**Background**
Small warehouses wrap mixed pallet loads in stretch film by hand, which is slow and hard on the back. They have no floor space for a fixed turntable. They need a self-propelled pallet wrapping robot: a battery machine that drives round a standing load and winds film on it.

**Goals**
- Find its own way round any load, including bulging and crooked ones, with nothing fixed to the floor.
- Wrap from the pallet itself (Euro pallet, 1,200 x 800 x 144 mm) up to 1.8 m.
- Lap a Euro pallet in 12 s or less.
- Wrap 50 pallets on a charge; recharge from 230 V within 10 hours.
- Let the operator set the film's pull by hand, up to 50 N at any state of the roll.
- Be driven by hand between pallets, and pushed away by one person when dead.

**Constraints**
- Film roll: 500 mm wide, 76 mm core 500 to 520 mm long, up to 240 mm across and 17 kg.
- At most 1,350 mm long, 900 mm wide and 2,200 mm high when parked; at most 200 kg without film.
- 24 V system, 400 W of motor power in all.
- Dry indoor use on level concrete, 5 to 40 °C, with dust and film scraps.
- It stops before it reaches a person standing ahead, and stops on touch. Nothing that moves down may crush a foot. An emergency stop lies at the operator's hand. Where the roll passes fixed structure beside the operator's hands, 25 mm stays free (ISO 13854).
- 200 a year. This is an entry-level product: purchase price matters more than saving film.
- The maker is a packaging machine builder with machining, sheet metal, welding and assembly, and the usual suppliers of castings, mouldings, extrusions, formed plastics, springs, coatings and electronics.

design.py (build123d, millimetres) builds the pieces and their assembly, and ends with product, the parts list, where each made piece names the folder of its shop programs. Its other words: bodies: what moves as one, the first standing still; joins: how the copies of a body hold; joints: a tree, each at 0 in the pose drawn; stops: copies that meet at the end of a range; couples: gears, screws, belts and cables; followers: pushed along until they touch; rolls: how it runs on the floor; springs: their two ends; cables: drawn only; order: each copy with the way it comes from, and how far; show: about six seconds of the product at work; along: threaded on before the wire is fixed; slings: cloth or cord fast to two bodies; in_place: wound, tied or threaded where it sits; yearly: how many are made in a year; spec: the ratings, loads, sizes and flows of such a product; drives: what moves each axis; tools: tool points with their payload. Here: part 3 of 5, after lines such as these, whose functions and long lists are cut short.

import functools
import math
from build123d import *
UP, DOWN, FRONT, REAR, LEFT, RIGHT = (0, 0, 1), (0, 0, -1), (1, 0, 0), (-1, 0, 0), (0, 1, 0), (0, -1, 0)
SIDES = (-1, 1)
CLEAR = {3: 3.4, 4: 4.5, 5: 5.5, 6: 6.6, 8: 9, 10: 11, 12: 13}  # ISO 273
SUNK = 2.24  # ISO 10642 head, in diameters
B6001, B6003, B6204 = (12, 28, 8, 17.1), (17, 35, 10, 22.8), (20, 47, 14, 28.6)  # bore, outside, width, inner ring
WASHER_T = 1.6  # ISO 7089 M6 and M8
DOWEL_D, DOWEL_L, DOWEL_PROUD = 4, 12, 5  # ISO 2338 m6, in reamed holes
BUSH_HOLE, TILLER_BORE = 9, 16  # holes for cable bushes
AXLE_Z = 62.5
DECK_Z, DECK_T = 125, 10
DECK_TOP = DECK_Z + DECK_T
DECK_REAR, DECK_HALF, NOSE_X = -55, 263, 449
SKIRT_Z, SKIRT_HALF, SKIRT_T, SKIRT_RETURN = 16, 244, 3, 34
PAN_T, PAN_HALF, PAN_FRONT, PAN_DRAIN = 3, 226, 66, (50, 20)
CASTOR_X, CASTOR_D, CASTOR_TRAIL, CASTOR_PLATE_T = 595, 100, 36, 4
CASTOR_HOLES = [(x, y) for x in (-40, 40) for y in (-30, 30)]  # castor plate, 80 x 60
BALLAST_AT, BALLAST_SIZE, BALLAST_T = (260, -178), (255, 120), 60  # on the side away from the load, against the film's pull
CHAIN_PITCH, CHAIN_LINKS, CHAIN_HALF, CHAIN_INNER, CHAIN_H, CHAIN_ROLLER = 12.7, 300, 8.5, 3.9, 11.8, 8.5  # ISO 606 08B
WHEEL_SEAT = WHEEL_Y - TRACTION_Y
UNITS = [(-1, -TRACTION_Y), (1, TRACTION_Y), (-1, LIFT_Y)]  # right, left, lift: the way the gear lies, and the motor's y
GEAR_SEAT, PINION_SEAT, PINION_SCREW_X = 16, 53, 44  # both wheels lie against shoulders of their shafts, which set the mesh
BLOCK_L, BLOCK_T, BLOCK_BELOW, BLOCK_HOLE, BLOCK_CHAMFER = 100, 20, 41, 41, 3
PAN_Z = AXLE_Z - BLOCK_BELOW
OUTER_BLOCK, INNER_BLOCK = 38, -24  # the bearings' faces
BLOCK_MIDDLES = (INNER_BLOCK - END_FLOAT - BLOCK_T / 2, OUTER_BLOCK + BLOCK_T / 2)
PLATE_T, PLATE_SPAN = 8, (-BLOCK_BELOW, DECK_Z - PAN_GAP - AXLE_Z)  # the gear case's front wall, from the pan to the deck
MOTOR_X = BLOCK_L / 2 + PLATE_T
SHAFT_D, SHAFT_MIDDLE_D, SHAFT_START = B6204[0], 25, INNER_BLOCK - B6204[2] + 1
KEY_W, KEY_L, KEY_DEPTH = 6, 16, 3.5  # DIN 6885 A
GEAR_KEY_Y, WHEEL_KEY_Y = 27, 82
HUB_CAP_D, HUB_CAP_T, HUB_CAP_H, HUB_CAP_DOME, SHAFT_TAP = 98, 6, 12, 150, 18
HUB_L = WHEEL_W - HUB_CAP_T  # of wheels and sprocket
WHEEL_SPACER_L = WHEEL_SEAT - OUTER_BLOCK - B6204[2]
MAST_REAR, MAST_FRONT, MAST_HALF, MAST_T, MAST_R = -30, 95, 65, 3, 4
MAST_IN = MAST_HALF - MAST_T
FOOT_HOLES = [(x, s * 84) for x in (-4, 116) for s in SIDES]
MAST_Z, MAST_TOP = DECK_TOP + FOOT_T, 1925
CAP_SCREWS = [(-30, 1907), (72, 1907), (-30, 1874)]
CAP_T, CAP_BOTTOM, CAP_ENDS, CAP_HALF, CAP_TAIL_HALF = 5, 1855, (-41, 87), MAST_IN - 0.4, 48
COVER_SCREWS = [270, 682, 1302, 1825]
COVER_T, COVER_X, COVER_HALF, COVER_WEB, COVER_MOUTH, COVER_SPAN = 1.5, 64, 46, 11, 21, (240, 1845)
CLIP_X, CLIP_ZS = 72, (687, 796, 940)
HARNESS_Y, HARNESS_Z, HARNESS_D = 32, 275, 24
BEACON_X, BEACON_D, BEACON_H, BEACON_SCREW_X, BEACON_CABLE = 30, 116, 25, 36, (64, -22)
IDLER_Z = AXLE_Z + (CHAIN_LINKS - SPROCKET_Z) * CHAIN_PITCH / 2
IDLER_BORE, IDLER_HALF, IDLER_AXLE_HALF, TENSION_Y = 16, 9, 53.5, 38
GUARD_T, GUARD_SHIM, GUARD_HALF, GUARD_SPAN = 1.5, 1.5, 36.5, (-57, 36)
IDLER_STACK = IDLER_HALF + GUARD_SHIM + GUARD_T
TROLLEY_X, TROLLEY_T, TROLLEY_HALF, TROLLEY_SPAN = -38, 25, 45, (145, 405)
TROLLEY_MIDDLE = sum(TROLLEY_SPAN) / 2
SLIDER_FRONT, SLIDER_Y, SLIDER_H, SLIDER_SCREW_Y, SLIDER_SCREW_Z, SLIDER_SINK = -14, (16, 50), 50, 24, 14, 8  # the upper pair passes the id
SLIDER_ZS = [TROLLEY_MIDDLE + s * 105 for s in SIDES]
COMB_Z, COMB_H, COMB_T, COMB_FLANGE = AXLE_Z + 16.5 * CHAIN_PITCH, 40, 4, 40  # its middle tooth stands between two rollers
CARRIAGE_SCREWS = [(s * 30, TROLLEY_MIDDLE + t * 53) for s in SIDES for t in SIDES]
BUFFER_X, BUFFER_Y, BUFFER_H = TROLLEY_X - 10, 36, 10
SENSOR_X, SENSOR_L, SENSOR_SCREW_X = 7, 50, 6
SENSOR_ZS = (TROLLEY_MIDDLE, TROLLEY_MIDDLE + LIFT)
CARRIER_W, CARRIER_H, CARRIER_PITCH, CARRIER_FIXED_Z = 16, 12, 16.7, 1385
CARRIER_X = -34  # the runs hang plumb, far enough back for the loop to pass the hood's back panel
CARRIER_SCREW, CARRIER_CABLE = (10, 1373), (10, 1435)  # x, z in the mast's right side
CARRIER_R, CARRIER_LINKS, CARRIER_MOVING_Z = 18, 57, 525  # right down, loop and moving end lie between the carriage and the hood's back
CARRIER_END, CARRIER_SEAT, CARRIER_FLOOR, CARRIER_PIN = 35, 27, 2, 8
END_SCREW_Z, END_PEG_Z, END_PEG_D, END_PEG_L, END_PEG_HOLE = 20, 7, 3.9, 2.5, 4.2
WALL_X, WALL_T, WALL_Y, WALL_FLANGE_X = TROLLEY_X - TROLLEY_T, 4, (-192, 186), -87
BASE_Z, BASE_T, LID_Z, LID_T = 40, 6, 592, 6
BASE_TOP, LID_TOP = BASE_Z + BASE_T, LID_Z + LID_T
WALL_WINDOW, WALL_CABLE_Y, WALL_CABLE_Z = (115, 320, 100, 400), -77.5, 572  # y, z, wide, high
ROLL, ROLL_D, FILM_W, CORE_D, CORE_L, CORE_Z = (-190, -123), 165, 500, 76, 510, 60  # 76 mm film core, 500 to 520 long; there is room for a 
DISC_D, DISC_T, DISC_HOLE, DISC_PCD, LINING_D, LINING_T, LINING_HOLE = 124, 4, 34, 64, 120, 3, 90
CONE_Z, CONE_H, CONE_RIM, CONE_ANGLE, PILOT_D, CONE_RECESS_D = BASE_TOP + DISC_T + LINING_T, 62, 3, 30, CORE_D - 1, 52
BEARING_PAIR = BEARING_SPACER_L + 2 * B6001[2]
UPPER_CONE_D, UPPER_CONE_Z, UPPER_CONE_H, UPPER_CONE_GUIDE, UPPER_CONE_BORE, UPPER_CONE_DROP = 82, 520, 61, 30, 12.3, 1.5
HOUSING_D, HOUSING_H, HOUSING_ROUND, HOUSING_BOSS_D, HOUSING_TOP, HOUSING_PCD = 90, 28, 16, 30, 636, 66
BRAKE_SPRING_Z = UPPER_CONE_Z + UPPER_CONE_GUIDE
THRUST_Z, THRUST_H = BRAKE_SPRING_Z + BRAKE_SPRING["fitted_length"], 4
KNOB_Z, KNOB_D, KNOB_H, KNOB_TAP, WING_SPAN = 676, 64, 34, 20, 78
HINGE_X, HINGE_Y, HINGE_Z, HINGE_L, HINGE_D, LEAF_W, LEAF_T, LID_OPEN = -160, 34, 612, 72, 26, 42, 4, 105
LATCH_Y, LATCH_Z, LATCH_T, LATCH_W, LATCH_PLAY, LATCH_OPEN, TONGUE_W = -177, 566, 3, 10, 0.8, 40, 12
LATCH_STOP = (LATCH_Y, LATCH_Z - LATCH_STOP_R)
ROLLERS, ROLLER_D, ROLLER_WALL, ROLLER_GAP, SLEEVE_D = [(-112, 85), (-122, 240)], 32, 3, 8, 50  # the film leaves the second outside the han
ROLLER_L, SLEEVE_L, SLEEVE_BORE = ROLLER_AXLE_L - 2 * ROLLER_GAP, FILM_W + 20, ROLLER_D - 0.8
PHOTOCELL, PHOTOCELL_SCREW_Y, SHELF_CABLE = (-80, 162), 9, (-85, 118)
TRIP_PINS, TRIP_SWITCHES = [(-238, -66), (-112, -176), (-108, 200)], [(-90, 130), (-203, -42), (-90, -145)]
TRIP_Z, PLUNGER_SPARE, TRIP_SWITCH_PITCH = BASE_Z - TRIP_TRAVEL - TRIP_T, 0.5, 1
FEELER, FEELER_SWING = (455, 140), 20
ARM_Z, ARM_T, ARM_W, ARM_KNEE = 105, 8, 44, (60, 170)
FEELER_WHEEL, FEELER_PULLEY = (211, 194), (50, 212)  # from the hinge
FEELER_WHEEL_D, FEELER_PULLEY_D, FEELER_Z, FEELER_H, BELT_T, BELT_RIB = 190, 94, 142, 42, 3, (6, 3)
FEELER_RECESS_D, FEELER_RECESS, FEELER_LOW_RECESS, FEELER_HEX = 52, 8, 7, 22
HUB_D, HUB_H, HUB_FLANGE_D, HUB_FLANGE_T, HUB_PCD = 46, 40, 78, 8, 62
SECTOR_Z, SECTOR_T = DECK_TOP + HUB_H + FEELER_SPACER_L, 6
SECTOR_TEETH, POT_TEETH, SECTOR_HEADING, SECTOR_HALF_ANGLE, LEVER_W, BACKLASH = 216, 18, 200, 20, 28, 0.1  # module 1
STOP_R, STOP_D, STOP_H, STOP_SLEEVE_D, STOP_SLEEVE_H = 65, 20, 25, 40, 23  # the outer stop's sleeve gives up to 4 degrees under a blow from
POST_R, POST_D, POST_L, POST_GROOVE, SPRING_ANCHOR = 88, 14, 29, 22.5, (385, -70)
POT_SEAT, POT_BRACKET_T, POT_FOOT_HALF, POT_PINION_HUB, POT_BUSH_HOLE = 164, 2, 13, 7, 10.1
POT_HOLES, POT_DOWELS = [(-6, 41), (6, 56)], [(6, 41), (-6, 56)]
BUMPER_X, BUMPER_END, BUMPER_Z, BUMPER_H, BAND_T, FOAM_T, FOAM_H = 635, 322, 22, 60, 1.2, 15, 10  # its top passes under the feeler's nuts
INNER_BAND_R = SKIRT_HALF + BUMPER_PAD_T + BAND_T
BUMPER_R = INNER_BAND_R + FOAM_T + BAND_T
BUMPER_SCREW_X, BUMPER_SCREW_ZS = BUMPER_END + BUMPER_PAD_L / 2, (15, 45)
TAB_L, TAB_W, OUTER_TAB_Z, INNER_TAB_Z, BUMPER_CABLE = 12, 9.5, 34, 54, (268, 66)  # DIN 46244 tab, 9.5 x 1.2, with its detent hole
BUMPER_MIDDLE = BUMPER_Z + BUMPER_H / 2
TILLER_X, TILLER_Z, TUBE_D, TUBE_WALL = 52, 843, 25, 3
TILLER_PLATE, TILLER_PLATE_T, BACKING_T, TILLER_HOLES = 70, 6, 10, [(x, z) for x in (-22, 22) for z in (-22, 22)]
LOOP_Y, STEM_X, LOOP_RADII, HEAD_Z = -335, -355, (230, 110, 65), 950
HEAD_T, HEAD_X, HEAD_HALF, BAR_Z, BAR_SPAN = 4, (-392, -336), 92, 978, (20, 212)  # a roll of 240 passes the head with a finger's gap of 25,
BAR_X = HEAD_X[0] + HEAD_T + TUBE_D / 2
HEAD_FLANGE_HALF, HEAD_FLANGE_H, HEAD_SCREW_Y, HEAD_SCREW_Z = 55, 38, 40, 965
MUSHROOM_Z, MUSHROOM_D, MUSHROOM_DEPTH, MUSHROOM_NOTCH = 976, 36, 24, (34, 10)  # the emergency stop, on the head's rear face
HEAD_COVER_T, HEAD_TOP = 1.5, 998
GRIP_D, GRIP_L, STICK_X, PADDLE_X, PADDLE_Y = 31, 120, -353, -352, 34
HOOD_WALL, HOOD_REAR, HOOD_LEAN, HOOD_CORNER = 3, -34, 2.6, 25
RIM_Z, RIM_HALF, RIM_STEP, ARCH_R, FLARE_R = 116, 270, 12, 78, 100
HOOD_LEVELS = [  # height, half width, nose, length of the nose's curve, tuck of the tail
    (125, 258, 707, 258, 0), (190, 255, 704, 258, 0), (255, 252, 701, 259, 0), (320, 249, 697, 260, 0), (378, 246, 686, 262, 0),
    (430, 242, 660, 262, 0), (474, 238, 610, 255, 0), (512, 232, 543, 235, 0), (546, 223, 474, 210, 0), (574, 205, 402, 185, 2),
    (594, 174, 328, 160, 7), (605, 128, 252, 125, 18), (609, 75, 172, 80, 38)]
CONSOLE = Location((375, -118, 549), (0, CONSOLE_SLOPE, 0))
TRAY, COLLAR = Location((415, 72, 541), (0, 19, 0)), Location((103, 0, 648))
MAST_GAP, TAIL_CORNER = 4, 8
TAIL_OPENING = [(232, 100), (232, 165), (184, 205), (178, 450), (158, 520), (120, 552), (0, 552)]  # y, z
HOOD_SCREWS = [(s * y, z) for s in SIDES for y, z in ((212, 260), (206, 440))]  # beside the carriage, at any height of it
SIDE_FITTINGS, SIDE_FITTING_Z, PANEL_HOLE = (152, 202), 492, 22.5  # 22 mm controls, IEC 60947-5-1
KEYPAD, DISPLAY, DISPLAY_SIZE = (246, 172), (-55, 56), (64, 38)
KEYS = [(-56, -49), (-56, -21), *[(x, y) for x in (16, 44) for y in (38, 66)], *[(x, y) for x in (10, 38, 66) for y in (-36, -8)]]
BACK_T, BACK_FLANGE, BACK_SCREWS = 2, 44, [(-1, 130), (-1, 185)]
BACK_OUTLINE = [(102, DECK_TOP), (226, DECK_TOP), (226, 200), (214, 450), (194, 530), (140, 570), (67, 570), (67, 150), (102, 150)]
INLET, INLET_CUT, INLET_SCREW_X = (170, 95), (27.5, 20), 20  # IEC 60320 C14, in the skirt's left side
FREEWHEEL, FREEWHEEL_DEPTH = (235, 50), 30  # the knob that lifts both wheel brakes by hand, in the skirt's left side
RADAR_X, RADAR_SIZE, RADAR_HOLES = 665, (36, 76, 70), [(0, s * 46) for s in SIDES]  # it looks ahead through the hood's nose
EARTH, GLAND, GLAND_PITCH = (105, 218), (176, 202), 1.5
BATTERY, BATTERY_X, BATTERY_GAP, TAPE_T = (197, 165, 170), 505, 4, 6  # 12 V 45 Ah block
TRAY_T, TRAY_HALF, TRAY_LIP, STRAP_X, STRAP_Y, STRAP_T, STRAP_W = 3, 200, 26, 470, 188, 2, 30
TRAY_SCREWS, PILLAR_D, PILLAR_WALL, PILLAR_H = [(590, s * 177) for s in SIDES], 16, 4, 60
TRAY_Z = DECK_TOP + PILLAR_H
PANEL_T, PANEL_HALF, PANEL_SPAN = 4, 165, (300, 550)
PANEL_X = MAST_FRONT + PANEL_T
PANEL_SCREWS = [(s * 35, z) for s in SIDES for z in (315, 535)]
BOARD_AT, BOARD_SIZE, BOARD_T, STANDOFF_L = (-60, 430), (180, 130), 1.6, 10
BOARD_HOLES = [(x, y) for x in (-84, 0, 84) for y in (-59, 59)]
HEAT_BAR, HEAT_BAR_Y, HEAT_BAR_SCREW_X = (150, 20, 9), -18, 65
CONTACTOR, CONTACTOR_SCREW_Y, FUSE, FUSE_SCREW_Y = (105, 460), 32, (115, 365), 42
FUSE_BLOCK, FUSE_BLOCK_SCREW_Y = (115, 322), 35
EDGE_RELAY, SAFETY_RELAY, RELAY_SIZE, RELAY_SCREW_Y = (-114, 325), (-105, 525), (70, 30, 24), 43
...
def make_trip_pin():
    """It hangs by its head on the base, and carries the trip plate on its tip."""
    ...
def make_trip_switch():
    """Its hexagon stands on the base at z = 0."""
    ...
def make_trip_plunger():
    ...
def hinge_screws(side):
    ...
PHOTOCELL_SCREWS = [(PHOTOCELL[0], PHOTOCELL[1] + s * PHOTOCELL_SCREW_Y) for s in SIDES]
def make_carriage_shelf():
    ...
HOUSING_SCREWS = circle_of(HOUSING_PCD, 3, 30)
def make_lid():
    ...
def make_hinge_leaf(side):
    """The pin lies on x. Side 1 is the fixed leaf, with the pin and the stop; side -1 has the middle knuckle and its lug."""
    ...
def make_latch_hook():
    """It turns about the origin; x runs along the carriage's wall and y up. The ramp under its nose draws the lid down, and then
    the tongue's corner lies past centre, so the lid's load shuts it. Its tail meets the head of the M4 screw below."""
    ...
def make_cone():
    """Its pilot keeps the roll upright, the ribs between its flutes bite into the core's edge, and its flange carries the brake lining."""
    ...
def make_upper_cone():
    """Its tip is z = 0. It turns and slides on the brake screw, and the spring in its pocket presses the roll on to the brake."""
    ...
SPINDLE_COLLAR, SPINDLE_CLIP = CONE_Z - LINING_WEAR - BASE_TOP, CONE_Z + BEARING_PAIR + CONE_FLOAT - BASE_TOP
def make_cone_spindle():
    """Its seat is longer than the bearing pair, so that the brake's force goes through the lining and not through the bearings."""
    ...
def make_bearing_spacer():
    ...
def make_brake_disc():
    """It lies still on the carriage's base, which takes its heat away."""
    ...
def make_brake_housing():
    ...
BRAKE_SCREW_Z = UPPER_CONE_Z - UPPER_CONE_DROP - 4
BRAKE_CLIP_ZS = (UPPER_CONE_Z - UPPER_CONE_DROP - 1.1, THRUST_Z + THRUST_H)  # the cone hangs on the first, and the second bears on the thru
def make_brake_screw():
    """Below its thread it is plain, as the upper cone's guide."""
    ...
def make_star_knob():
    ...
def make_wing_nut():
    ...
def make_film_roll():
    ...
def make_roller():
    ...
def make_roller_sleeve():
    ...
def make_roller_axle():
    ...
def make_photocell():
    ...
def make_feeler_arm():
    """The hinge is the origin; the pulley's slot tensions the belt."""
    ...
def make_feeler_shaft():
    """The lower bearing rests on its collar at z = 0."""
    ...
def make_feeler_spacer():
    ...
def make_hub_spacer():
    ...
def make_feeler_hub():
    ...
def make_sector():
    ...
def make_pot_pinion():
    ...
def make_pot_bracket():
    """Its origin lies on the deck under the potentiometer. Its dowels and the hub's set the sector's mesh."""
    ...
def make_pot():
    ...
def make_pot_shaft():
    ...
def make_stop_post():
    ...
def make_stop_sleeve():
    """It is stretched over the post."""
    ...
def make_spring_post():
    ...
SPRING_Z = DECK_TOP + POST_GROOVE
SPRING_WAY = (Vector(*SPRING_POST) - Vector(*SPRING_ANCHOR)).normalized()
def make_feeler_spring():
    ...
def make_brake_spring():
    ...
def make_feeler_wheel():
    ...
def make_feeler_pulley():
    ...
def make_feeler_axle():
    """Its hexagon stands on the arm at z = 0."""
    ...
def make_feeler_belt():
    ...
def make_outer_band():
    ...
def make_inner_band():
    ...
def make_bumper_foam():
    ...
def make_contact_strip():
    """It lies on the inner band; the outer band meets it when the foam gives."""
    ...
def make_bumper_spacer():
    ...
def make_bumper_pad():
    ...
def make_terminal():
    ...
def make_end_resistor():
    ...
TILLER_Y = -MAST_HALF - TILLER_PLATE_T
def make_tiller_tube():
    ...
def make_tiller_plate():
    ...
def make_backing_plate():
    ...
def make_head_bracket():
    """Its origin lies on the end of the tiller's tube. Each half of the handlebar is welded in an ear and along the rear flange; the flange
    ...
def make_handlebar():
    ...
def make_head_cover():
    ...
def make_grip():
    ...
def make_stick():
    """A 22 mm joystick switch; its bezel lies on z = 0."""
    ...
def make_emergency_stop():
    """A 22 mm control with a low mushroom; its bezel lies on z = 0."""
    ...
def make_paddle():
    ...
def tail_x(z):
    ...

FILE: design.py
def level(z, rear, half, front, curve, corner):
    start = front - curve
    with BuildLine(Plane.XY.offset(z)) as outline:
        Line((rear, half - corner), (rear, corner - half))
        CenterArc((rear + corner, corner - half), corner, 180, 90)
        Line((rear + corner, -half), (start, -half))
        EllipticalCenterArc((start, 0), curve, half, start_angle=-90, arc_size=180)
        Line((start, half), (rear + corner, half))
        CenterArc((rear + corner, half - corner), corner, 90, 90)
    return outline.wire()


def dome(wall):
    """The loft through the levels, or the surface that lies wall inside it."""
    outlines = []
    for k, (z, half, front, curve, tuck) in enumerate(HOOD_LEVELS):
        a, b = HOOD_LEVELS[max(k - 1, 0)], HOOD_LEVELS[min(k + 1, len(HOOD_LEVELS) - 1)]
        side, ahead, back = (wall * math.tan(math.atan2(b[0] - a[0], abs(a[i] - b[i])) / 2) for i in (1, 2, 4))
        outlines.append(level(z - wall, tail_x(z - wall) + tuck + back, half - side, front - ahead, curve - ahead - 1.5 * (side - ahead), HOOD_CORNER - wall))
    return Solid.make_loft(outlines)


def pad(place, size, corner, height, draft, edge, grow):
    """A drafted block with rounded edges that widens from place over height, grown all round by grow."""
    plane = Plane(place).offset(-grow * math.copysign(1, height))
    near = grow * math.tan(math.radians(45 - draft / 2))
    with BuildPart() as body:
        for z, more in ((0, near), (height, near + abs(height) * math.tan(math.radians(draft)))):
            with BuildSketch(plane.offset(z)):
                RectangleRounded(size[0] + 2 * more, size[1] + 2 * more, corner + more)
        loft(ruled=True)
        fillet(body.faces().sort_by(Axis(plane.origin, plane.z_dir))[0 if height > 0 else -1].edges(), edge + grow)
    return body.part


def rim(wall):
    """The step that rests on the deck, with the flares over the wheels."""
    top, half = DECK_TOP + HOOD_WALL - wall, RIM_HALF - wall
    with BuildPart() as step:
        loft([Face(level(z, HOOD_REAR - RIM_STEP + wall - g, half + g, NOSE_X + half + g, half + g, HOOD_CORNER + RIM_STEP - wall + g)) for z, g in ((RIM_Z - 20, 1), (RIM_Z + 60, -2))], ruled=True)
        with BuildSketch(Plane.XZ) as side:
            with Locations((0, AXLE_Z)):
                Circle(FLARE_R - wall)
            Rectangle(2 * NOSE_X, top, align=Align.MIN)
            fillet(side.vertices().sort_by_distance((FLARE_R, top))[0], 20 + wall)
        extrude(amount=RIM_HALF + 10, both=True, mode=Mode.INTERSECT)
        tops = [f for f in step.faces() if f.normal_at().Z > 0.5]
        fillet([e for f in tops for e in f.edges() if sum(e in g.edges() for g in tops) == 1], 7 - wall)
    return step.part


@functools.cache
def hood_body(wall):
    """The hood as a solid body: its outside for wall = 0, the forming tool for wall = HOOD_WALL."""
    with BuildPart() as body:
        add(dome(wall))
        for tool, mode, blend in (
                (pad(CONSOLE * Pos(68, -86, -2), (420, 380), 24, 90, 25, 10, wall), Mode.SUBTRACT, 12 - wall),  # scoop over the keypad
                (pad(TRAY, (210, 44), 16, 70, 35, 8, wall), Mode.SUBTRACT, 8 - wall),
                (pad(COLLAR, (130, 210), 32, -75, 32, 26, -wall), Mode.ADD, 12 + wall),
                (pad(CONSOLE, (272, 198), 18, -170, 5, 10, -wall), Mode.ADD, 5 + wall),
                (rim(wall), Mode.ADD, 4 + wall)):
            before = body.part
            add(tool, mode=mode)
            fillet(new_edges(before, tool, combined=body.part), blend)
    return body.part


@functools.cache
def side_seat(x):
    """Where the hood's right side carries a control, and the way it looks there."""
    point, normal = dome(0).find_intersection_points(Axis((x, -RIM_HALF, SIDE_FITTING_Z), LEFT))[0]
    return tuple(point), tuple(normal)


TAIL_WAY = (-math.cos(math.radians(HOOD_LEAN)), 0, math.sin(math.radians(HOOD_LEAN)))
TAIL_HOLES = [(tail_x(z), y, z) for y, z in HOOD_SCREWS]
TAIL_OUTLINE = [*TAIL_OPENING[:-1], *[(-y, z) for y, z in TAIL_OPENING[-2::-1]]]


def make_hood():
    skins = [split(hood_body(wall), Plane.XY.offset(RIM_Z)).faces().sort_by(Axis.Z) for wall in (0, HOOD_WALL)]
    edge = Face(skins[0][0].outer_wire(), [skins[1][0].outer_wire()])
    with BuildPart() as hood:
        add(Solid(Shell([edge, *skins[0][1:], *skins[1][1:]])))
        holes(2 * ARCH_R, 2 * RIM_HALF + 20, [(0, RIM_HALF + 10, AXLE_Z)], LEFT)
        with BuildSketch(Plane.YZ) as opening:
            Polygon(*TAIL_OUTLINE, align=None)
            fillet(opening.vertices().filter_by(lambda v: v.Y != TAIL_OPENING[2][1]), TAIL_CORNER)
        extrude(amount=-60, mode=Mode.SUBTRACT)
        with BuildSketch(Plane.XY.offset(TAIL_OPENING[-1][1] - 10)):
            RectangleRounded(2 * (MAST_FRONT + MAST_GAP), 2 * (MAST_HALF + MAST_GAP), 8)
        extrude(amount=130, mode=Mode.SUBTRACT)
        holes(7, 2 * HOOD_WALL, [Vector(p) + Vector(TAIL_WAY) for p in TAIL_HOLES], TAIL_WAY)
        for point, way in map(side_seat, SIDE_FITTINGS):
            holes(PANEL_HOLE, 3 * HOOD_WALL, [Vector(point) + Vector(way) * 2], way)
        holes(PANEL_HOLE, 2 * HOOD_WALL, [(CONSOLE * Pos(*DISPLAY, 1)).position], Plane(CONSOLE).z_dir)
    return hood.part


def make_keypad():
    with BuildPart() as keypad:
        with BuildSketch():
            RectangleRounded(*KEYPAD, 6)
            with Locations(DISPLAY):
                Rectangle(*DISPLAY_SIZE, mode=Mode.SUBTRACT)
        extrude(amount=1.5)
        with BuildSketch(Plane.XY.offset(1.5)):
            with Locations(*KEYS):
                RectangleRounded(19, 19, 4)
        extrude(amount=1)
    return keypad.part


def make_display():
    with BuildPart() as display:
        with BuildSketch():
            Rectangle(*DISPLAY_SIZE)
        extrude(amount=2)
        boss(18, 14, way=DOWN)
    return display.part


def control(*head):
    """A 22 mm panel control; its bezel lies on z = 0."""
    return revolved([(0, -38), (11, -38), (11, 0), (15, 0), (15, 4), (13, 7), *head])


def make_key_switch():
    with BuildPart() as switch:
        add(control((9, 7), (9, 13), (0, 13)))
        with BuildSketch(Plane.XZ):
            with Locations((0, 24)):
                RectangleRounded(20, 24, 6)
        extrude(amount=2.5, both=True)
    return switch.part


def make_reset_button():
    return control((10, 7), (10, 5), (9, 5), (9, 8), (0, 9))


def make_freewheel_knob():
    """A 22 mm pull knob; its bezel lies on z = 0."""
    with BuildPart() as knob:
        add(revolved([(0, -FREEWHEEL_DEPTH), (11, -FREEWHEEL_DEPTH), (11, 0), (15, 0), (15, 3), (6, 3), (6, 15), (16, 17), (16, 24), (0, 24)]))
        fillet(knob.edges().sort_by(Axis.Z)[-1], 3)
    return knob.part


def make_left_back_panel():
    """The left half of the hood's back, standing on the deck at z = 0."""
    behind = 1 + BACK_T / 2
    with BuildPart() as panel:
        top = max(z for _, z in BACK_OUTLINE) + 10
        extrude(strip([(tail_x(top) - behind, top - DECK_TOP), (tail_x(DECK_TOP + BACK_T / 2) - behind, BACK_T / 2), (HOOD_REAR + BACK_FLANGE, BACK_T / 2)], BACK_T, BACK_T, Plane.XZ), amount=RIM_HALF, dir=LEFT)
        with BuildSketch(Plane.YZ) as outline:
            Polygon(*shifted(BACK_OUTLINE, (0, -DECK_TOP)), align=None)
            fillet(outline.vertices().filter_by(lambda v: v.Y > 20), 6)
        extrude(amount=100, both=True, mode=Mode.INTERSECT)
        holes(CLEAR[6], BACK_T, on(BACK_T, BACK_SCREWS))
        holes(CLEAR[5] + 1, 10, [Vector(x, y, z - DECK_TOP) + Vector(TAIL_WAY) * 5 for x, y, z in TAIL_HOLES if y > 0], TAIL_WAY)
        with BuildSketch(Plane.YZ):  # vents for batteries and charger
            with Locations(*[(120, z - DECK_TOP) for z in (290, 310, 330, 470, 490, 510)]):
                SlotOverall(80, 6)
        extrude(amount=-60, mode=Mode.SUBTRACT)
    return panel.part


def make_right_back_panel():
    return mirror(make_left_back_panel(), Plane.XZ)

def make_inlet():
    """Its flange, 3 thick, lies on z = 0."""
    with BuildPart() as inlet:
        for size, amount in (((50, 23), 3), ((27, 19.5), -20)):
            with BuildSketch():
                RectangleRounded(*size, 3)
            extrude(amount=amount)
        block((-12, 12), (-8, 8), (-14, 3), Mode.SUBTRACT)
        for x, y in ((-7, -2), (0, 2), (7, -2)):
            block((x - 1, x + 1), (y - 2, y + 2), (-14, 0))
        holes(CLEAR[3], 3, on(3, INLET_SCREWS))
    return inlet.part


def make_earth_terminal():
    with BuildPart() as lug:
        boss(10, 1)
        block((0, 9), (-2, 2), (0, 1))
        boss(4.4, 11, [(8, 0, 2.2)], FRONT)
        holes(5.3, 1, [(0, 0, 1)])
    return lug.part


# ---------------------------------------------------------------- electrics

BATTERY_Z = TRAY_Z + TRAY_T
BATTERY_POLES = [(-78, s * 60) for s in SIDES]


def make_battery():
    with BuildPart() as battery:
        with BuildSketch():
            RectangleRounded(*BATTERY[:2], 5)
        extrude(amount=BATTERY[2])
        fillet(battery.edges().filter_by(Plane.XY), 3)
        boss(14, 3, on(BATTERY[2], BATTERY_POLES))
    return battery.part


def make_battery_tray():
    """It bridges the feeler's hinge on four pillars."""
    half = (BATTERY[0] + TRAY_T) / 2 + BATTERY_GAP
    with BuildPart() as tray:
        with BuildSketch():
            RectangleRounded(2 * half - 3 * TRAY_T, 2 * TRAY_HALF, 20)
        extrude(amount=TRAY_T)
        extrude(strip([(-half, TRAY_LIP), (-half, TRAY_T / 2), (half, TRAY_T / 2), (half, TRAY_LIP)], TRAY_T, TRAY_T, Plane.XZ), amount=BATTERY[1], both=True)
        holes(CLEAR[6], TRAY_T, on(TRAY_T, shifted(STRAP_FEET + TRAY_SCREWS, (-BATTERY_X, 0))))
    return tray.part


def make_tray_pillar():
    return make_ring(PILLAR_D - 2 * PILLAR_WALL, PILLAR_D, PILLAR_H)


def make_battery_strap():
    half, low, top = BATTERY[1] + BATTERY_GAP + STRAP_T / 2, STRAP_T / 2, BATTERY[2] + BATTERY_GAP + STRAP_T / 2
    with BuildPart() as strap:
        extrude(strip([(-TRAY_HALF, low), (-half, low), (-half, top), (half, top), (half, low), (TRAY_HALF, low)], STRAP_T, STRAP_T, Plane.YZ), amount=STRAP_W / 2, both=True)
        holes(CLEAR[6], STRAP_T, [(0, y, STRAP_T) for _, y in STRAP_FEET])
    return strap.part


@functools.cache
def make_tape(length):
    """Foam that is stuck on at z = 0; the batteries squeeze it by a third."""
    with BuildPart() as foam:
        Box(STRAP_W, length, TAPE_T, align=(Align.CENTER, Align.CENTER, Align.MIN))
    return foam.part


STANDOFFS = shifted(BOARD_HOLES, BOARD_AT)
HEAT_BAR_SCREWS = [(BOARD_AT[0] + s * HEAT_BAR_SCREW_X, BOARD_AT[1] + HEAT_BAR_Y) for s in SIDES]
SWITCHGEAR_SCREWS = [(y + s * half, z) for (y, z), half in ((CONTACTOR, CONTACTOR_SCREW_Y), (FUSE, FUSE_SCREW_Y), (FUSE_BLOCK, FUSE_BLOCK_SCREW_Y), (EDGE_RELAY, RELAY_SCREW_Y), (SAFETY_RELAY, RELAY_SCREW_Y)) for s in SIDES]
PANEL_MIDDLE = sum(PANEL_SPAN) / 2


def make_electrics_panel():
    """It is the bridges' heat sink as well."""
    face = lambda places: [(y, z - PANEL_MIDDLE, PANEL_T) for y, z in places]
    with BuildPart() as panel:
        with BuildSketch():
            RectangleRounded(2 * PANEL_HALF, PANEL_SPAN[1] - PANEL_SPAN[0], 20)
        extrude(amount=PANEL_T)
        holes(CLEAR[5], PANEL_T, face(PANEL_SCREWS))
        holes(3, PANEL_T, face(STANDOFFS))
        holes(4, PANEL_T, face(SWITCHGEAR_SCREWS))
        holes(CLEAR[4], PANEL_T, [(y, z - PANEL_MIDDLE, 0) for y, z in HEAT_BAR_SCREWS], DOWN, sink=4 * SUNK)
    return panel.part


def make_heat_bar():
    with BuildPart() as bar:
        Box(*HEAT_BAR, align=(Align.CENTER, Align.CENTER, Align.MIN))
        holes(4, HEAT_BAR[2], [(s * HEAT_BAR_SCREW_X, 0, HEAT_BAR[2]) for s in SIDES])
    return bar.part


def make_gap_pad():
    with BuildPart() as sheet:
        Box(*HEAT_BAR[:2], STANDOFF_L - HEAT_BAR[2], align=(Align.CENTER, Align.CENTER, Align.MIN))
    return sheet.part


def make_standoff():
    with BuildPart() as pillar:
        with BuildSketch():
            RegularPolygon(2.75, 6, major_radius=False)
        extrude(amount=STANDOFF_L)
        boss(3, PANEL_T - 0.3, way=DOWN)
        holes(3, 7, [(0, 0, STANDOFF_L)])
    return pillar.part


def make_control_board():
    with BuildPart() as board:
        with BuildSketch():
            Rectangle(*BOARD_SIZE)
        extrude(amount=BOARD_T)
        holes(3.2, BOARD_T, on(BOARD_T, BOARD_HOLES))
    return board.part


def flanged(size, screws, studs=()):
    """A bought box on a foot 4 thick, with the foot's screw holes and its terminal studs."""
    reach = [max(size[i] / 2, *(abs(p[i]) + 6 for p in screws)) for i in (0, 1)]
    with BuildPart() as unit:
        with BuildSketch():
            RectangleRounded(*size[:2], 4)
        extrude(amount=size[2])
        block((-reach[0], reach[0]), (-reach[1], reach[1]), (0, 4))
        holes(CLEAR[4], 4, on(4, screws))
        if studs:
            boss(6, 10, on(size[2], studs))
    return unit.part


def make_contactor():
    return flanged((48, 70, 42), [(s * CONTACTOR_SCREW_Y, 0) for s in SIDES], [(s * 13, -22) for s in SIDES])


def make_fuse_holder():
    return flanged((68, 26, 18), [(s * FUSE_SCREW_Y, 0) for s in SIDES], [(s * 20, 0) for s in SIDES])


def make_fuse_block():
    """The middle stud feeds both fuses."""
    return flanged((54, 26, 18), [(s * FUSE_BLOCK_SCREW_Y, 0) for s in SIDES], [(y, 0) for y in (-18, 0, 18)])


def make_relay():
    return flanged(RELAY_SIZE, [(s * RELAY_SCREW_Y, 0) for s in SIDES])


def make_radar():
    return flanged(RADAR_SIZE, RADAR_HOLES)


def make_charger():
    return flanged(CHARGER_SIZE, CHARGER_HOLES)


def make_lock_ring():
    return make_ring(22, 29, 5)


# ---------------------------------------------------------------- places

SHAFTS = [at((0, y, AXLE_Z), (0, s, 0), FRONT) for s, y in UNITS]
MOTORS = [at((0, y, AXLE_Z), FRONT, (0, s, 0)) for s, y in UNITS]
MOTOR_PLATES = [place * (Pos(0, 0, MOTOR_X - PLATE_T) if s > 0 else at((0, 0, MOTOR_X), DOWN, FRONT)) for place, (s, _) in zip(MOTORS, UNITS)]
BLOCKS = [at((0, y + s * (middle + way * BLOCK_T / 2), AXLE_Z), (0, s * way, 0), (-s * way, 0, 0)) for s, y in UNITS for middle, way in zip(BLOCK_MIDDLES, (1, -1))]
SHAFT_BEARINGS = [shaft * Pos(0, 0, z) for shaft in SHAFTS for z in (INNER_BLOCK - B6204[2], OUTER_BLOCK)]
KEY_SEATS = [(shaft, y) for y in (GEAR_KEY_Y, WHEEL_KEY_Y) for shaft in SHAFTS]
*WHEELS, SPROCKET = [shaft * Pos(0, 0, WHEEL_SEAT) for shaft in SHAFTS]
IDLER = at((0, 0, IDLER_Z), LEFT, REAR)
FEELER_AXLES = shifted([FEELER_WHEEL, FEELER_PULLEY], FEELER)
FEELER_SEAT = FEELER_Z + FEELER_H - FEELER_RECESS
LATCH = at((WALL_X, LATCH_Y, LATCH_Z), FRONT, LEFT)
WAVE_GAP = 0.6
ROLLER_Z = BASE_TOP + ROLLER_GAP
SMALL_BEARINGS = [  # the cone, the two rollers, feeler wheel and pulley
    *[Pos(*ROLL, CONE_Z + z) for z in (0, BEARING_PAIR - B6001[2])],
    *[Pos(*roller, ROLLER_Z + z) for roller in ROLLERS for z in (0, ROLLER_L - B6001[2])],
    *[Pos(*axle, z) for axle in FEELER_AXLES for z in (FEELER_Z + FEELER_LOW_RECESS, FEELER_SEAT - B6001[2])]]
BEARING_SPACERS = [SMALL_BEARINGS[k] * Pos(0, 0, B6001[2]) for k in (0, 6, 8)]
SMALL_CLIPS = [
    Pos(*ROLL, BASE_TOP + SPINDLE_CLIP + 0.1),
    *[Pos(*roller, ROLLER_Z + z) for roller in ROLLERS for z in (-1.2, ROLLER_L + 0.1)],
    *[Pos(*axle, FEELER_SEAT + 0.1) for axle in FEELER_AXLES]]
FEELER_ENDS = [at((*FEELER, ARM_Z), DOWN), at((*FEELER, SECTOR_Z + SECTOR_T))]
TERMINALS = [(BUMPER_END, s * (r - BAND_T / 2), BUMPER_Z + z) for s in SIDES for r, z in ((BUMPER_R, OUTER_TAB_Z), (INNER_BAND_R, INNER_TAB_Z))]
RESISTOR = (Vector(TERMINALS[2]) + Vector(TERMINALS[3])) / 2 - Vector(36, 0, 0)
PADDLES = [at((PADDLE_X, s * PADDLE_Y, HEAD_TOP), UP, (s, 0, 0)) for s in SIDES]
STICK, MUSHROOM = Pos(STICK_X, 0, HEAD_TOP), at((HEAD_X[0] - HEAD_COVER_T, 0, MUSHROOM_Z), REAR, LEFT)
INLET_PLACE, EARTH_PLACE = at((INLET[0], SKIRT_HALF, INLET[1]), LEFT, FRONT), at((*EARTH, DECK_Z), DOWN, FRONT)
FREEWHEEL_PLACE = at((FREEWHEEL[0], SKIRT_HALF, FREEWHEEL[1]), LEFT, FRONT)
LOCK_WASHER_T = 0.6
PANEL = at((PANEL_X, 0, 0), FRONT, LEFT)
BOARD = PANEL * Pos(*BOARD_AT, STANDOFF_L)
BATTERIES = [Pos(BATTERY_X, s * BATTERY[1] / 2, BATTERY_Z) for s in SIDES]
TRAY_PADS = [at((BATTERY_X + s * (BATTERY[0] / 2 + BATTERY_GAP), t * BATTERY[1] / 2, BATTERY_Z + 12), (-s, 0, 0), LEFT) for s in SIDES for t in SIDES]
STRAP_PADS = [
    *[at((STRAP_X, s * BATTERY[1] / 2, BATTERY_Z + BATTERY[2] + BATTERY_GAP), DOWN, FRONT) for s in SIDES],
    *[at((STRAP_X, s * (BATTERY[1] + BATTERY_GAP), BATTERY_Z + BATTERY[2] / 2), (0, -s, 0), FRONT) for s in SIDES]]
PLATE_BUSHES = {"Mast cap-1": at((*BEACON_CABLE, MAST_TOP - CAP_T), DOWN), "Carriage shelf-1": at((*SHELF_CABLE, LID_Z), DOWN)}
SPRING_POSTS = [Pos(*SPRING_ANCHOR, DECK_TOP), at((*SPRING_POST, SECTOR_Z), DOWN)]
SPRING_ENDS = [Vector(*post, SPRING_Z) + SPRING_WAY * s * POST_D / 2 for post, s in ((SPRING_ANCHOR, 1), (SPRING_POST, -1))]
BUMPER_SCREWS = [(s, BUMPER_Z + z) for s in SIDES for z in BUMPER_SCREW_ZS]
CHARGER = Pos(CHARGER_X, 0, DECK_TOP)


def side_places():
    return [at(*side_seat(x)) for x in SIDE_FITTINGS]


if __name__ == "__main__":
    block_, motor_plate, wheel_shaft, wheel_spacer = make_bearing_block(), make_motor_plate(), make_wheel_shaft(), make_wheel_spacer()
    centre, tread, hub_cap, slider, buffer = make_wheel_centre(), make_wheel_tread(), make_hub_cap(), make_slider(), make_buffer()
    bearing_spacer, limit_switch, holder, trip_pin, trip_switch = make_bearing_spacer(), make_limit_switch(), make_cable_holder(), make_trip_pin(), make_trip_switch()
    idler_guard, roller, roller_axle, feeler_axle, stop_post = make_idler_guard(), make_roller(), make_roller_axle(), make_feeler_axle(), make_stop_post()
    foam, bumper_spacer, bumper_pad, terminal, plunger, handlebar = make_bumper_foam(), make_bumper_spacer(), make_bumper_pad(), make_terminal(), make_trip_plunger(), make_handlebar()
    spring_post, grip, paddle, rivet_nut, battery, standoff = make_spring_post(), make_grip(), make_paddle(), make_rivet_nut(), make_battery(), make_standoff()
    harness_grommet, plate_bush, lock_ring, pillar = make_grommet(HARNESS_D, MAST_T), make_bush(BUSH_HOLE, LID_T), make_lock_ring(), make_tray_pillar()
    traction_motor, nipple, (key_place, reset_place) = make_traction_motor(), make_grease_nipple(), side_places()
    assembly = Compound(children=[
        Pos(0, 0, DECK_Z) * make_deck(),  # Deck-1
        Pos(0, 0, SKIRT_Z) * make_skirt(),  # Skirt-1
        Pos(-BLOCK_L / 2, 0, PAN_Z) * make_gear_pan(),  # Gear pan-1
        *[at((-BLOCK_L / 2 - PAN_T, y, z), REAR) * make_button_screw(6, 12) for y, z in PAN_SCREWS],  # Pan screw
        *[at((x, y, PAN_Z - PAN_T), DOWN) * make_button_screw(4, 10) for x, y in PAN_FLOOR_SCREWS],  # Pan floor screw
        *[at((-BLOCK_L / 2 - PAN_T, y, z), REAR) * nipple for y, z in NIPPLES],  # Grease nipple
        Pos(*BALLAST_AT, DECK_TOP) * make_ballast(),  # Ballast-1
        *[Pos(x, y, DECK_TOP + BALLAST_T) * make_cap_screw(10, 70) for x, y in BALLAST_SCREWS],  # Ballast screw
        Pos(CASTOR_X, 0, DECK_Z) * make_castor_plate(),  # Castor plate-1
        Pos(CASTOR_X, 0, DECK_Z) * make_castor_fork(),  # Castor fork-1
        at((CASTOR_X - CASTOR_TRAIL, 0, CASTOR_D / 2), LEFT) * make_castor_wheel(),  # Castor wheel-1
        *[at((CASTOR_X + x, y, DECK_Z - CASTOR_PLATE_T), DOWN) * make_cap_screw(8, 12) for x, y in CASTOR_HOLES],  # Castor screw

        *[place * block_ for place in BLOCKS],  # Bearing block
        *[Pos(x, y, DECK_TOP) * make_sunk_screw(8, 25) for x, y in BLOCK_SCREWS],  # Block screw
        *[place * make_bearing(B6204)[0] for place in SHAFT_BEARINGS],  # Shaft bearing inner ring
        *[place * make_bearing(B6204)[1] for place in SHAFT_BEARINGS],  # Shaft bearing outer ring
        *[place * motor_plate for place in MOTOR_PLATES],  # Motor plate
        *[place * Pos(x, y, MOTOR_X) * make_cap_screw(6, 16) for place in MOTORS for x, y in PLATE_SCREWS],  # Plate screw
        *[place * Pos(x, y, BLOCK_L / 2 + DOWEL_PROUD - DOWEL_L) * make_dowel(DOWEL_L) for place in MOTORS for x, y in PLATE_DOWELS],  # Plate dowel
        *[at((MOTOR_X, y, AXLE_Z), FRONT, LEFT) * traction_motor for _, y in UNITS[:2]],  # Traction motor
        *[place * Pos(0, 0, MOTOR_X) * make_gearmotor_shaft() for place in MOTORS[:2]],  # Traction motor shaft
        MOTORS[2] * Pos(0, 0, MOTOR_X) * make_gearmotor(),  # Lift motor-1
        MOTORS[2] * Pos(0, 0, MOTOR_X) * make_gearmotor_shaft(),  # Lift motor shaft-1
        *[place * at((x, y, MOTOR_X - PLATE_T), DOWN) * make_cap_screw(5, 16) for place in MOTORS for x, y in MOTOR_SCREWS],  # Motor screw
        *[place * make_bevel_pinion() for place in MOTORS],  # Bevel pinion
        *[place * at((0, -14, PINION_SCREW_X), RIGHT) * make_set_screw(5, 8) for place in MOTORS],  # Pinion set screw
        *[place * make_bevel_gear() for place in SHAFTS],  # Bevel gear
        *[place * Location((0, SHAFT_D / 2 - KEY_DEPTH, z), (-90, 0, 0)) * make_key(KEY_W, KEY_L) for place, z in KEY_SEATS],  # Parallel key
        *[place * wheel_shaft for place in SHAFTS],  # Wheel shaft
        *[place * Pos(0, 0, -WHEEL_SPACER_L) * wheel_spacer for place in (*WHEELS, SPROCKET)],  # Wheel spacer
        *[place * centre for place in WHEELS],  # Wheel centre
        *[place * tread for place in WHEELS],  # Wheel tread
        *[place * Pos(0, 0, HUB_L) * hub_cap for place in WHEELS],  # Hub cap
        *[place * Pos(0, 0, HUB_L + HUB_CAP_H) * make_sunk_screw(8, 25) for place in WHEELS],  # Hub screw
        SPROCKET * Pos(0, 0, CHAIN_HALF) * make_sprocket(),  # Sprocket-1
        SPROCKET * Pos(0, 0, HUB_L) * make_ring(8.4, 24, 2),  # Sprocket washer-1
        SPROCKET * Pos(0, 0, HUB_L + 2) * make_cap_screw(8, 16),  # Sprocket screw-1

        Pos(0, 0, MAST_Z) * make_mast(),  # Mast-1
        Pos(0, 0, MAST_Z) * make_mast_side(),  # Mast side-1
        Pos(0, 0, DECK_TOP) * make_mast_foot(),  # Mast foot-1
        *[Pos(x, y, MAST_Z) * make_ring(8.4, 16, WASHER_T) for x, y in FOOT_HOLES],  # Foot washer
        *[Pos(x, y, MAST_Z + WASHER_T) * make_cap_screw(8, 20) for x, y in FOOT_HOLES],  # Foot screw
        Pos(0, 0, COVER_SPAN[0]) * make_mast_cover(),  # Mast cover-1
        *[at((MAST_FRONT - MAST_T - COVER_T, 0, z), REAR) * make_clinch_nut(5) for z in COVER_SCREWS],  # Cover nut
        *[at((MAST_FRONT - MAST_T, y, z), REAR) * make_clinch_nut(5) for y, z in PANEL_SCREWS],  # Panel nut
        at((CARRIER_SCREW[0], -MAST_IN, CARRIER_SCREW[1]), LEFT) * make_clinch_nut(5),  # Fixed end nut-1
        *[at((MAST_FRONT, 0, z), FRONT) * make_button_screw(5, 8) for z in COVER_SCREWS],  # Cover screw
        *[at((MAST_FRONT - MAST_T, s * HARNESS_Y, HARNESS_Z), FRONT) * harness_grommet for s in SIDES],  # Mast grommet
        at((CARRIER_CABLE[0], -MAST_IN, CARRIER_CABLE[1]), LEFT) * make_bush(BUSH_HOLE, 2 * MAST_T),  # Mast bush-1
        *[place * plate_bush for place in PLATE_BUSHES.values()],  # Plate bush
        Pos(0, 0, MAST_TOP) * make_mast_cap(),  # Mast cap-1
        *[at((x, s * MAST_HALF, z), (0, s, 0)) * make_button_screw(5, 10) for s in SIDES for x, z in CAP_SCREWS],  # Cap screw
        Pos(BEACON_X, 0, MAST_TOP) * make_beacon(),  # Beacon-1
        *[Pos(x, y, MAST_TOP + BEACON_H - 5) * make_cap_screw(4, 25) for x, y in BEACON_SCREWS],  # Beacon screw
        IDLER * make_idler_axle(),  # Idler axle-1
        IDLER * make_idler(),  # Idler-1
        IDLER * Pos(0, 0, -IDLER_HALF) * make_ring(IDLER_BORE, 24, 2 * IDLER_HALF),  # Idler inner ring-1
        *[IDLER * Pos(0, 0, z) * make_ring(IDLER_BORE + 0.1, 22, GUARD_SHIM) for z in (-IDLER_HALF - GUARD_SHIM, IDLER_HALF)],  # Idler shim
        *[IDLER * Pos(0, 0, z) * idler_guard for z in (-IDLER_STACK, IDLER_STACK - GUARD_T)],  # Idler guard
        IDLER * Pos(0, 0, IDLER_STACK + 0.05) * make_e_clip(12, 23, 1.3),  # Idler clip-1
        *[Pos(0, s * TENSION_Y, MAST_TOP) * make_hex_screw(6, 60, 10, 4) for s in SIDES],  # Tension screw
        at((0, 0, AXLE_Z), LEFT, REAR) * make_chain(),  # Chain-1
        *[Pos(SENSOR_X, MAST_IN, z) * limit_switch for z in SENSOR_ZS],  # Limit switch
        *[at((SENSOR_X + s * SENSOR_SCREW_X, MAST_HALF, z), LEFT) * make_button_screw(4, 10) for z in SENSOR_ZS for s in SIDES],  # Limit switch screw
        *[at((CLIP_X, -MAST_IN, z), LEFT, UP) * holder for z in CLIP_ZS],  # Cable holder
        *[at((CLIP_X, -MAST_HALF, z), RIGHT) * make_button_screw(4, 10) for z in CLIP_ZS],  # Holder screw
        at((CARRIER_X, CARRIER_FIXED_Y - CARRIER_R, CARRIER_LOOP_Z), FRONT, LEFT) * make_cable_carrier(),  # Cable carrier-1
        at((CARRIER_SCREW[0], -MAST_HALF, CARRIER_SCREW[1]), RIGHT, FRONT) * make_carrier_plate(),  # Carrier plate-1
        at((CARRIER_SCREW[0], -MAST_HALF - MAST_T, CARRIER_SCREW[1]), RIGHT) * make_button_screw(5, 10),  # Carrier plate screw-1
        Pos(CARRIER_X, CARRIER_FIXED_Y, CARRIER_FIXED_Z) * make_carrier_fixed_end(),  # Carrier fixed end-1
        at((CARRIER_X, -MAST_HALF - MAST_T - CARRIER_FLOOR, CARRIER_FIXED_Z + END_SCREW_Z), RIGHT) * make_button_screw(3, 6),  # Fixed end screw-1
        at((WALL_X, LUG_Y, CARRIER_MOVING_Z), RIGHT, FRONT) * make_carrier_lug(),  # Carrier lug-1
        Pos(CARRIER_X, CARRIER_MOVING_Y, CARRIER_MOVING_Z) * make_carrier_moving_end(),  # Carrier moving end-1
        at((CARRIER_X, LUG_Y + CARRIER_FLOOR, CARRIER_MOVING_Z + END_SCREW_Z), LEFT) * make_button_screw(3, 6),  # Moving end screw-1

        Pos(TROLLEY_X, 0, TROLLEY_MIDDLE) * make_trolley(),  # Trolley-1
        *[at((TROLLEY_X, 0, z), FRONT, (0, 0, -s)) * slider for z in SLIDER_ZS for s in SIDES],  # Slider
        at((TROLLEY_X, 0, TROLLEY_MIDDLE), FRONT, DOWN) * make_chain_anchor(),  # Chain anchor-1
        Pos(WALL_X, 0, COMB_Z) * make_chain_comb(),  # Chain comb-1
        *[at((WALL_X - COMB_T, y, z), REAR) * make_cap_screw(6, 16) for y, z in COMB_SCREWS],  # Comb screw
        *[at((SLIDER_FRONT - SLIDER_SINK, y, z), FRONT) * make_ring(6.4, 12, WASHER_T) for y, z in SLIDER_SCREWS + ANCHOR_SCREWS],  # Trolley washer
        *[at((SLIDER_FRONT - SLIDER_SINK + WASHER_T, y, z), FRONT) * make_cap_screw(6, 35) for y, z in SLIDER_SCREWS + ANCHOR_SCREWS],  # Trolley screw
        *[at((BUFFER_X, s * BUFFER_Y, z), way) * buffer for z, way in zip(TROLLEY_SPAN, (DOWN, UP)) for s in SIDES],  # Buffer
        Pos(0, 0, BASE_TOP) * make_carriage_wall(),  # Carriage wall-1
        Pos(0, 0, BASE_Z) * make_carriage_base(),  # Carriage base-1
        Pos(0, 0, LID_Z) * make_carriage_shelf(),  # Carriage shelf-1
        *[at((WALL_X - WALL_T, y, z), REAR) * make_cap_screw(8, 20) for y, z in CARRIAGE_SCREWS],  # Carriage screw
        at((WALL_X - WALL_T, WALL_CABLE_Y, WALL_CABLE_Z), REAR) * make_bush(BUSH_HOLE, WALL_T),  # Wall bush-1
        Pos(0, 0, TRIP_Z) * make_trip_plate(),  # Trip plate-1
        *[at((x, y, BASE_TOP), DOWN) * trip_pin for x, y in TRIP_PINS],  # Trip pin
        *[at((x, y, TRIP_Z), DOWN) * make_button_screw(5, 8) for x, y in TRIP_PINS],  # Trip screw

        *[Pos(x, y, BASE_TOP) * trip_switch for x, y in TRIP_SWITCHES],  # Trip switch
        *[Pos(x, y, BASE_TOP) * plunger for x, y in TRIP_SWITCHES],  # Trip plunger
        Pos(0, 0, LID_Z) * make_lid(),  # Lid-1
        Pos(HINGE_X, HINGE_Y, HINGE_Z) * make_hinge_leaf(1),  # Hinge fixed leaf-1
        Pos(HINGE_X, HINGE_Y, HINGE_Z) * make_hinge_leaf(-1),  # Hinge moving leaf-1
        *[Pos(x, y, LID_TOP + LEAF_T) * make_button_screw(6, 10) for x, y in hinge_screws(1) + hinge_screws(-1)],  # Hinge screw
        LATCH * make_latch_hook(),  # Latch hook-1
        LATCH * Pos(0, 0, LATCH_T) * make_ring(6.4, 12, 0.5),  # Latch wave washer-1
        LATCH * Pos(0, 0, LATCH_T + WAVE_GAP) * make_cap_screw(6, 16),  # Latch screw-1
        LATCH * at((0, 0, -WALL_T), DOWN) * make_nut(6, 10, 5.2, 1.8),  # Latch nut-1
        at((WALL_X, *LATCH_STOP), FRONT) * make_cap_screw(4, 6),  # Latch stop-1
        Pos(*ROLL, BASE_TOP) * make_cone_spindle(),  # Cone spindle-1
        Pos(*ROLL, CONE_Z) * make_cone(),  # Cone-1
        Pos(*ROLL, UPPER_CONE_Z) * make_upper_cone(),  # Upper cone-1
        *[place * make_bearing(B6001)[0] for place in SMALL_BEARINGS],  # Small bearing inner ring
        *[place * make_bearing(B6001)[1] for place in SMALL_BEARINGS],  # Small bearing outer ring
        *[place * bearing_spacer for place in BEARING_SPACERS],  # Bearing spacer
        *[place * make_e_clip(9, 18.5, 1.1) for place in SMALL_CLIPS],  # Bearing clip
        *[at((x, y, BASE_Z), DOWN) * make_sunk_screw(6, 16) for x, y in (ROLL, *ROLLERS)],  # Base screw
        *[Pos(x, y, LID_TOP) * make_sunk_screw(6, 16) for x, y in ROLLERS],  # Shelf screw
        Pos(*ROLL, CORE_Z) * make_film_roll(),  # Film roll-1
        Pos(*ROLL, BASE_TOP) * make_brake_disc(),  # Brake disc-1
        *[Pos(x, y, BASE_TOP + DISC_T) * make_sunk_screw(4, 10) for x, y in circle_of(DISC_PCD, 3, 0, ROLL)],  # Disc screw
        Pos(*ROLL, CONE_Z - LINING_T) * make_ring(LINING_HOLE, LINING_D, LINING_T),  # Brake lining-1
        Pos(*ROLL, LID_TOP) * make_brake_housing(),  # Brake housing-1
        *[at((x, y, LID_Z), DOWN) * make_sunk_screw(5, 16) for x, y in shifted(HOUSING_SCREWS, ROLL)],  # Housing screw
        Pos(*ROLL, BRAKE_SPRING_Z) * make_brake_spring(),  # Brake spring-1
        Pos(*ROLL, THRUST_Z) * make_ring(12.1, 26, THRUST_H),  # Thrust bearing-1
        Pos(*ROLL, BRAKE_SCREW_Z) * make_brake_screw(),  # Brake screw-1
        *[Pos(*ROLL, z) * make_e_clip(9, 18.5, 1.1) for z in BRAKE_CLIP_ZS],  # Brake clip
        Pos(*ROLL, HOUSING_TOP) * make_wing_nut(),  # Wing nut-1
        Pos(*ROLL, KNOB_Z) * make_star_knob(),  # Star knob-1
        *[Pos(x, y, BASE_TOP) * roller_axle for x, y in ROLLERS],  # Roller axle
        *[Pos(x, y, ROLLER_Z) * roller for x, y in ROLLERS],  # Roller
        Pos(*ROLLERS[0], ROLLER_Z + (ROLLER_L - SLEEVE_L) / 2) * make_roller_sleeve(),  # Roller sleeve-1
        Pos(*PHOTOCELL, LID_TOP) * make_photocell(),  # Photocell-1
        *[Pos(x, y, LID_TOP + 12) * make_cap_screw(4, 20) for x, y in PHOTOCELL_SCREWS],  # Photocell screw

        Pos(*FEELER, DECK_TOP) * make_feeler_hub(),  # Feeler hub-1
        *[Pos(x, y, DECK_TOP + HUB_FLANGE_T) * make_cap_screw(6, 16) for x, y in shifted(HUB_SCREWS, FEELER)],  # Feeler hub screw
        *[Pos(x, y, DECK_TOP + DOWEL_PROUD - DOWEL_L) * make_dowel(DOWEL_L) for x, y in DECK_DOWELS],  # Deck dowel
        *[Pos(*FEELER, DECK_TOP + z) * make_bearing(B6003)[0] for z in (0, HUB_H - B6003[2])],  # Feeler bearing inner ring
        *[Pos(*FEELER, DECK_TOP + z) * make_bearing(B6003)[1] for z in (0, HUB_H - B6003[2])],  # Feeler bearing outer ring
        Pos(*FEELER, DECK_TOP) * make_feeler_shaft(),  # Feeler shaft-1
        Pos(*FEELER, DECK_TOP + HUB_H) * make_feeler_spacer(),  # Feeler spacer-1
        Pos(*FEELER, DECK_TOP + B6003[2]) * make_hub_spacer(),  # Hub spacer-1
        Pos(*FEELER, ARM_Z) * make_feeler_arm(),  # Feeler arm-1
        Location((*FEELER, SECTOR_Z), (0, 0, SECTOR_HEADING)) * make_sector(),  # Sector-1
        *[place * make_ring(8.4, 24, 2) for place in FEELER_ENDS],  # Feeler washer
        *[place * Pos(0, 0, 2) * make_button_screw(8, 12) for place in FEELER_ENDS],  # Feeler screw
        *[Pos(x, y, ARM_Z + ARM_T) * feeler_axle for x, y in FEELER_AXLES],  # Feeler axle
        *[at((x, y, ARM_Z), DOWN) * make_ring(13, 24, 2.5) for x, y in FEELER_AXLES],  # Axle washer
        *[at((x, y, ARM_Z - 2.5), DOWN) * make_nut(12, 18, 10.8, 3.6) for x, y in FEELER_AXLES],  # Axle nut
        Pos(*FEELER_AXLES[0], FEELER_Z) * make_feeler_wheel(),  # Feeler wheel-1
        Pos(*FEELER_AXLES[1], FEELER_Z) * make_feeler_pulley(),  # Feeler pulley-1
        at((*FEELER_AXLES[0], FEELER_Z + FEELER_H / 2), UP, Vector(*FEELER_PULLEY) - Vector(*FEELER_WHEEL)) * make_feeler_belt(),  # Feeler belt-1
        *[at((x, y, DECK_Z), DOWN) * stop_post for x, y in STOPS],  # Stop post
        *[at((x, y, DECK_Z - STOP_H), DOWN) * make_cap_screw(8, 35) for x, y in STOPS],  # Stop post screw
        Pos(*STOPS[0], DECK_Z - (STOP_H + STOP_SLEEVE_H) / 2) * make_stop_sleeve(),  # Stop sleeve-1
        *[place * spring_post for place in SPRING_POSTS],  # Spring post
        *[place * Pos(0, 0, POST_L) * make_cap_screw(6, 35) for place in SPRING_POSTS],  # Spring post screw
        at(SPRING_ENDS[0], SPRING_WAY) * make_feeler_spring(),  # Feeler spring-1
        Pos(*POT, DECK_TOP) * make_pot_bracket(),  # Potentiometer bracket-1
        *[Pos(x, y, DECK_TOP + POT_BRACKET_T) * make_cap_screw(4, 10) for x, y in shifted(POT_HOLES, POT)],  # Bracket screw
        Pos(*POT, POT_SEAT) * make_pot(),  # Potentiometer-1
        Pos(*POT, POT_SEAT) * make_pot_shaft(),  # Potentiometer shaft-1
        Pos(*POT, POT_SEAT + POT_BRACKET_T) * make_nut(10, 16, 5),  # Potentiometer nut-1
        Pos(*POT, SECTOR_Z) * make_pot_pinion(),  # Potentiometer pinion-1
        at((POT[0] - 7, POT[1], SECTOR_Z - POT_PINION_HUB / 2), REAR) * make_set_screw(3, 4),  # Potentiometer set screw-1

        Pos(BUMPER_X, 0, BUMPER_Z) * make_outer_band(),  # Outer band-1
        Pos(BUMPER_X, 0, BUMPER_Z) * make_inner_band(),  # Inner band-1
        *[Pos(BUMPER_X, 0, BUMPER_Z + z) * foam for z in (0, BUMPER_H - FOAM_H)],  # Bumper foam
        Pos(BUMPER_X, 0, BUMPER_MIDDLE) * make_contact_strip(),  # Contact strip-1
        *[at((BUMPER_SCREW_X, s * INNER_BAND_R, BUMPER_MIDDLE), (0, s, 0), (-s, 0, 0)) * bumper_spacer for s in SIDES],  # Bumper spacer
        *[at((BUMPER_SCREW_X, s * SKIRT_HALF, BUMPER_MIDDLE), (0, s, 0), (-s, 0, 0)) * bumper_pad for s in SIDES],  # Bumper pad
        *[at((BUMPER_SCREW_X, s * BUMPER_R, z), (0, s, 0)) * make_button_screw(6, 35) for s, z in BUMPER_SCREWS],  # Bumper screw
        *[at((BUMPER_SCREW_X, s * (SKIRT_HALF - SKIRT_T), z), (0, -s, 0)) * make_nut(6, 10, 5.2, 1.8) for s, z in BUMPER_SCREWS],  # Bumper nut
        *[Pos(*point) * terminal for point in TERMINALS],  # Band terminal
        at((BUMPER_CABLE[0], SKIRT_T - SKIRT_HALF, BUMPER_CABLE[1]), RIGHT) * make_grommet(14, SKIRT_T),  # Skirt grommet-1
        at(RESISTOR, Vector(TERMINALS[3]) - Vector(TERMINALS[2])) * make_end_resistor(),  # End resistor-1

        at((TILLER_X, -MAST_HALF, TILLER_Z), RIGHT, FRONT) * make_tiller_plate(),  # Tiller plate-1
        at((TILLER_X, -MAST_IN, TILLER_Z), LEFT, FRONT) * make_backing_plate(),  # Backing plate-1
        at((TILLER_X, BACKING_T - MAST_IN, TILLER_Z), LEFT) * make_bush(TILLER_BORE, BACKING_T + MAST_T + TILLER_PLATE_T),  # Tiller bush-1
        *[at((TILLER_X + x, TILLER_Y, TILLER_Z + z), RIGHT) * make_cap_screw(8, 20) for x, z in TILLER_HOLES],  # Tiller screw
        Pos(TILLER_X, TILLER_Y, TILLER_Z) * make_tiller_tube(),  # Tiller tube-1
        Pos(STEM_X, 0, HEAD_Z) * make_head_bracket(),  # Head bracket-1
        *[at((BAR_X, s * BAR_SPAN[0], BAR_Z), (0, s, 0)) * handlebar for s in SIDES],  # Handlebar
        *[at((BAR_X, s * (BAR_SPAN[1] + 5 - GRIP_L), BAR_Z), (0, s, 0)) * grip for s in SIDES],  # Grip
        Pos(STEM_X, 0, HEAD_Z) * make_head_cover(),  # Head cover-1
        *[at((x + s * HEAD_COVER_T, t * HEAD_SCREW_Y, HEAD_SCREW_Z), (s, 0, 0)) * make_button_screw(4, 6) for s, x in zip(SIDES, HEAD_X) for t in SIDES],  # Head screw
        STICK * make_stick(),  # Drive stick-1
        MUSHROOM * make_emergency_stop(),  # Emergency stop-1
        *[place * paddle for place in PADDLES],  # Paddle switch
        *[place * at((0, 0, -HEAD_COVER_T), DOWN) * make_nut(12, 18, 6) for place in PADDLES],  # Paddle nut

        make_hood(),  # Hood-1
        *[at(point, TAIL_WAY) * rivet_nut for point in TAIL_HOLES],  # Hood nut
        *[at(point, TAIL_WAY) * Pos(0, 0, 1 + BACK_T) * make_button_screw(5, 12) for point in TAIL_HOLES],  # Hood screw
        CONSOLE * make_keypad(),  # Keypad-1
        CONSOLE * Pos(*DISPLAY) * make_display(),  # Display-1
        key_place * make_key_switch(),  # Key switch-1
        reset_place * make_reset_button(),  # Reset button-1
        Pos(0, 0, DECK_TOP) * make_right_back_panel(),  # Right back panel-1
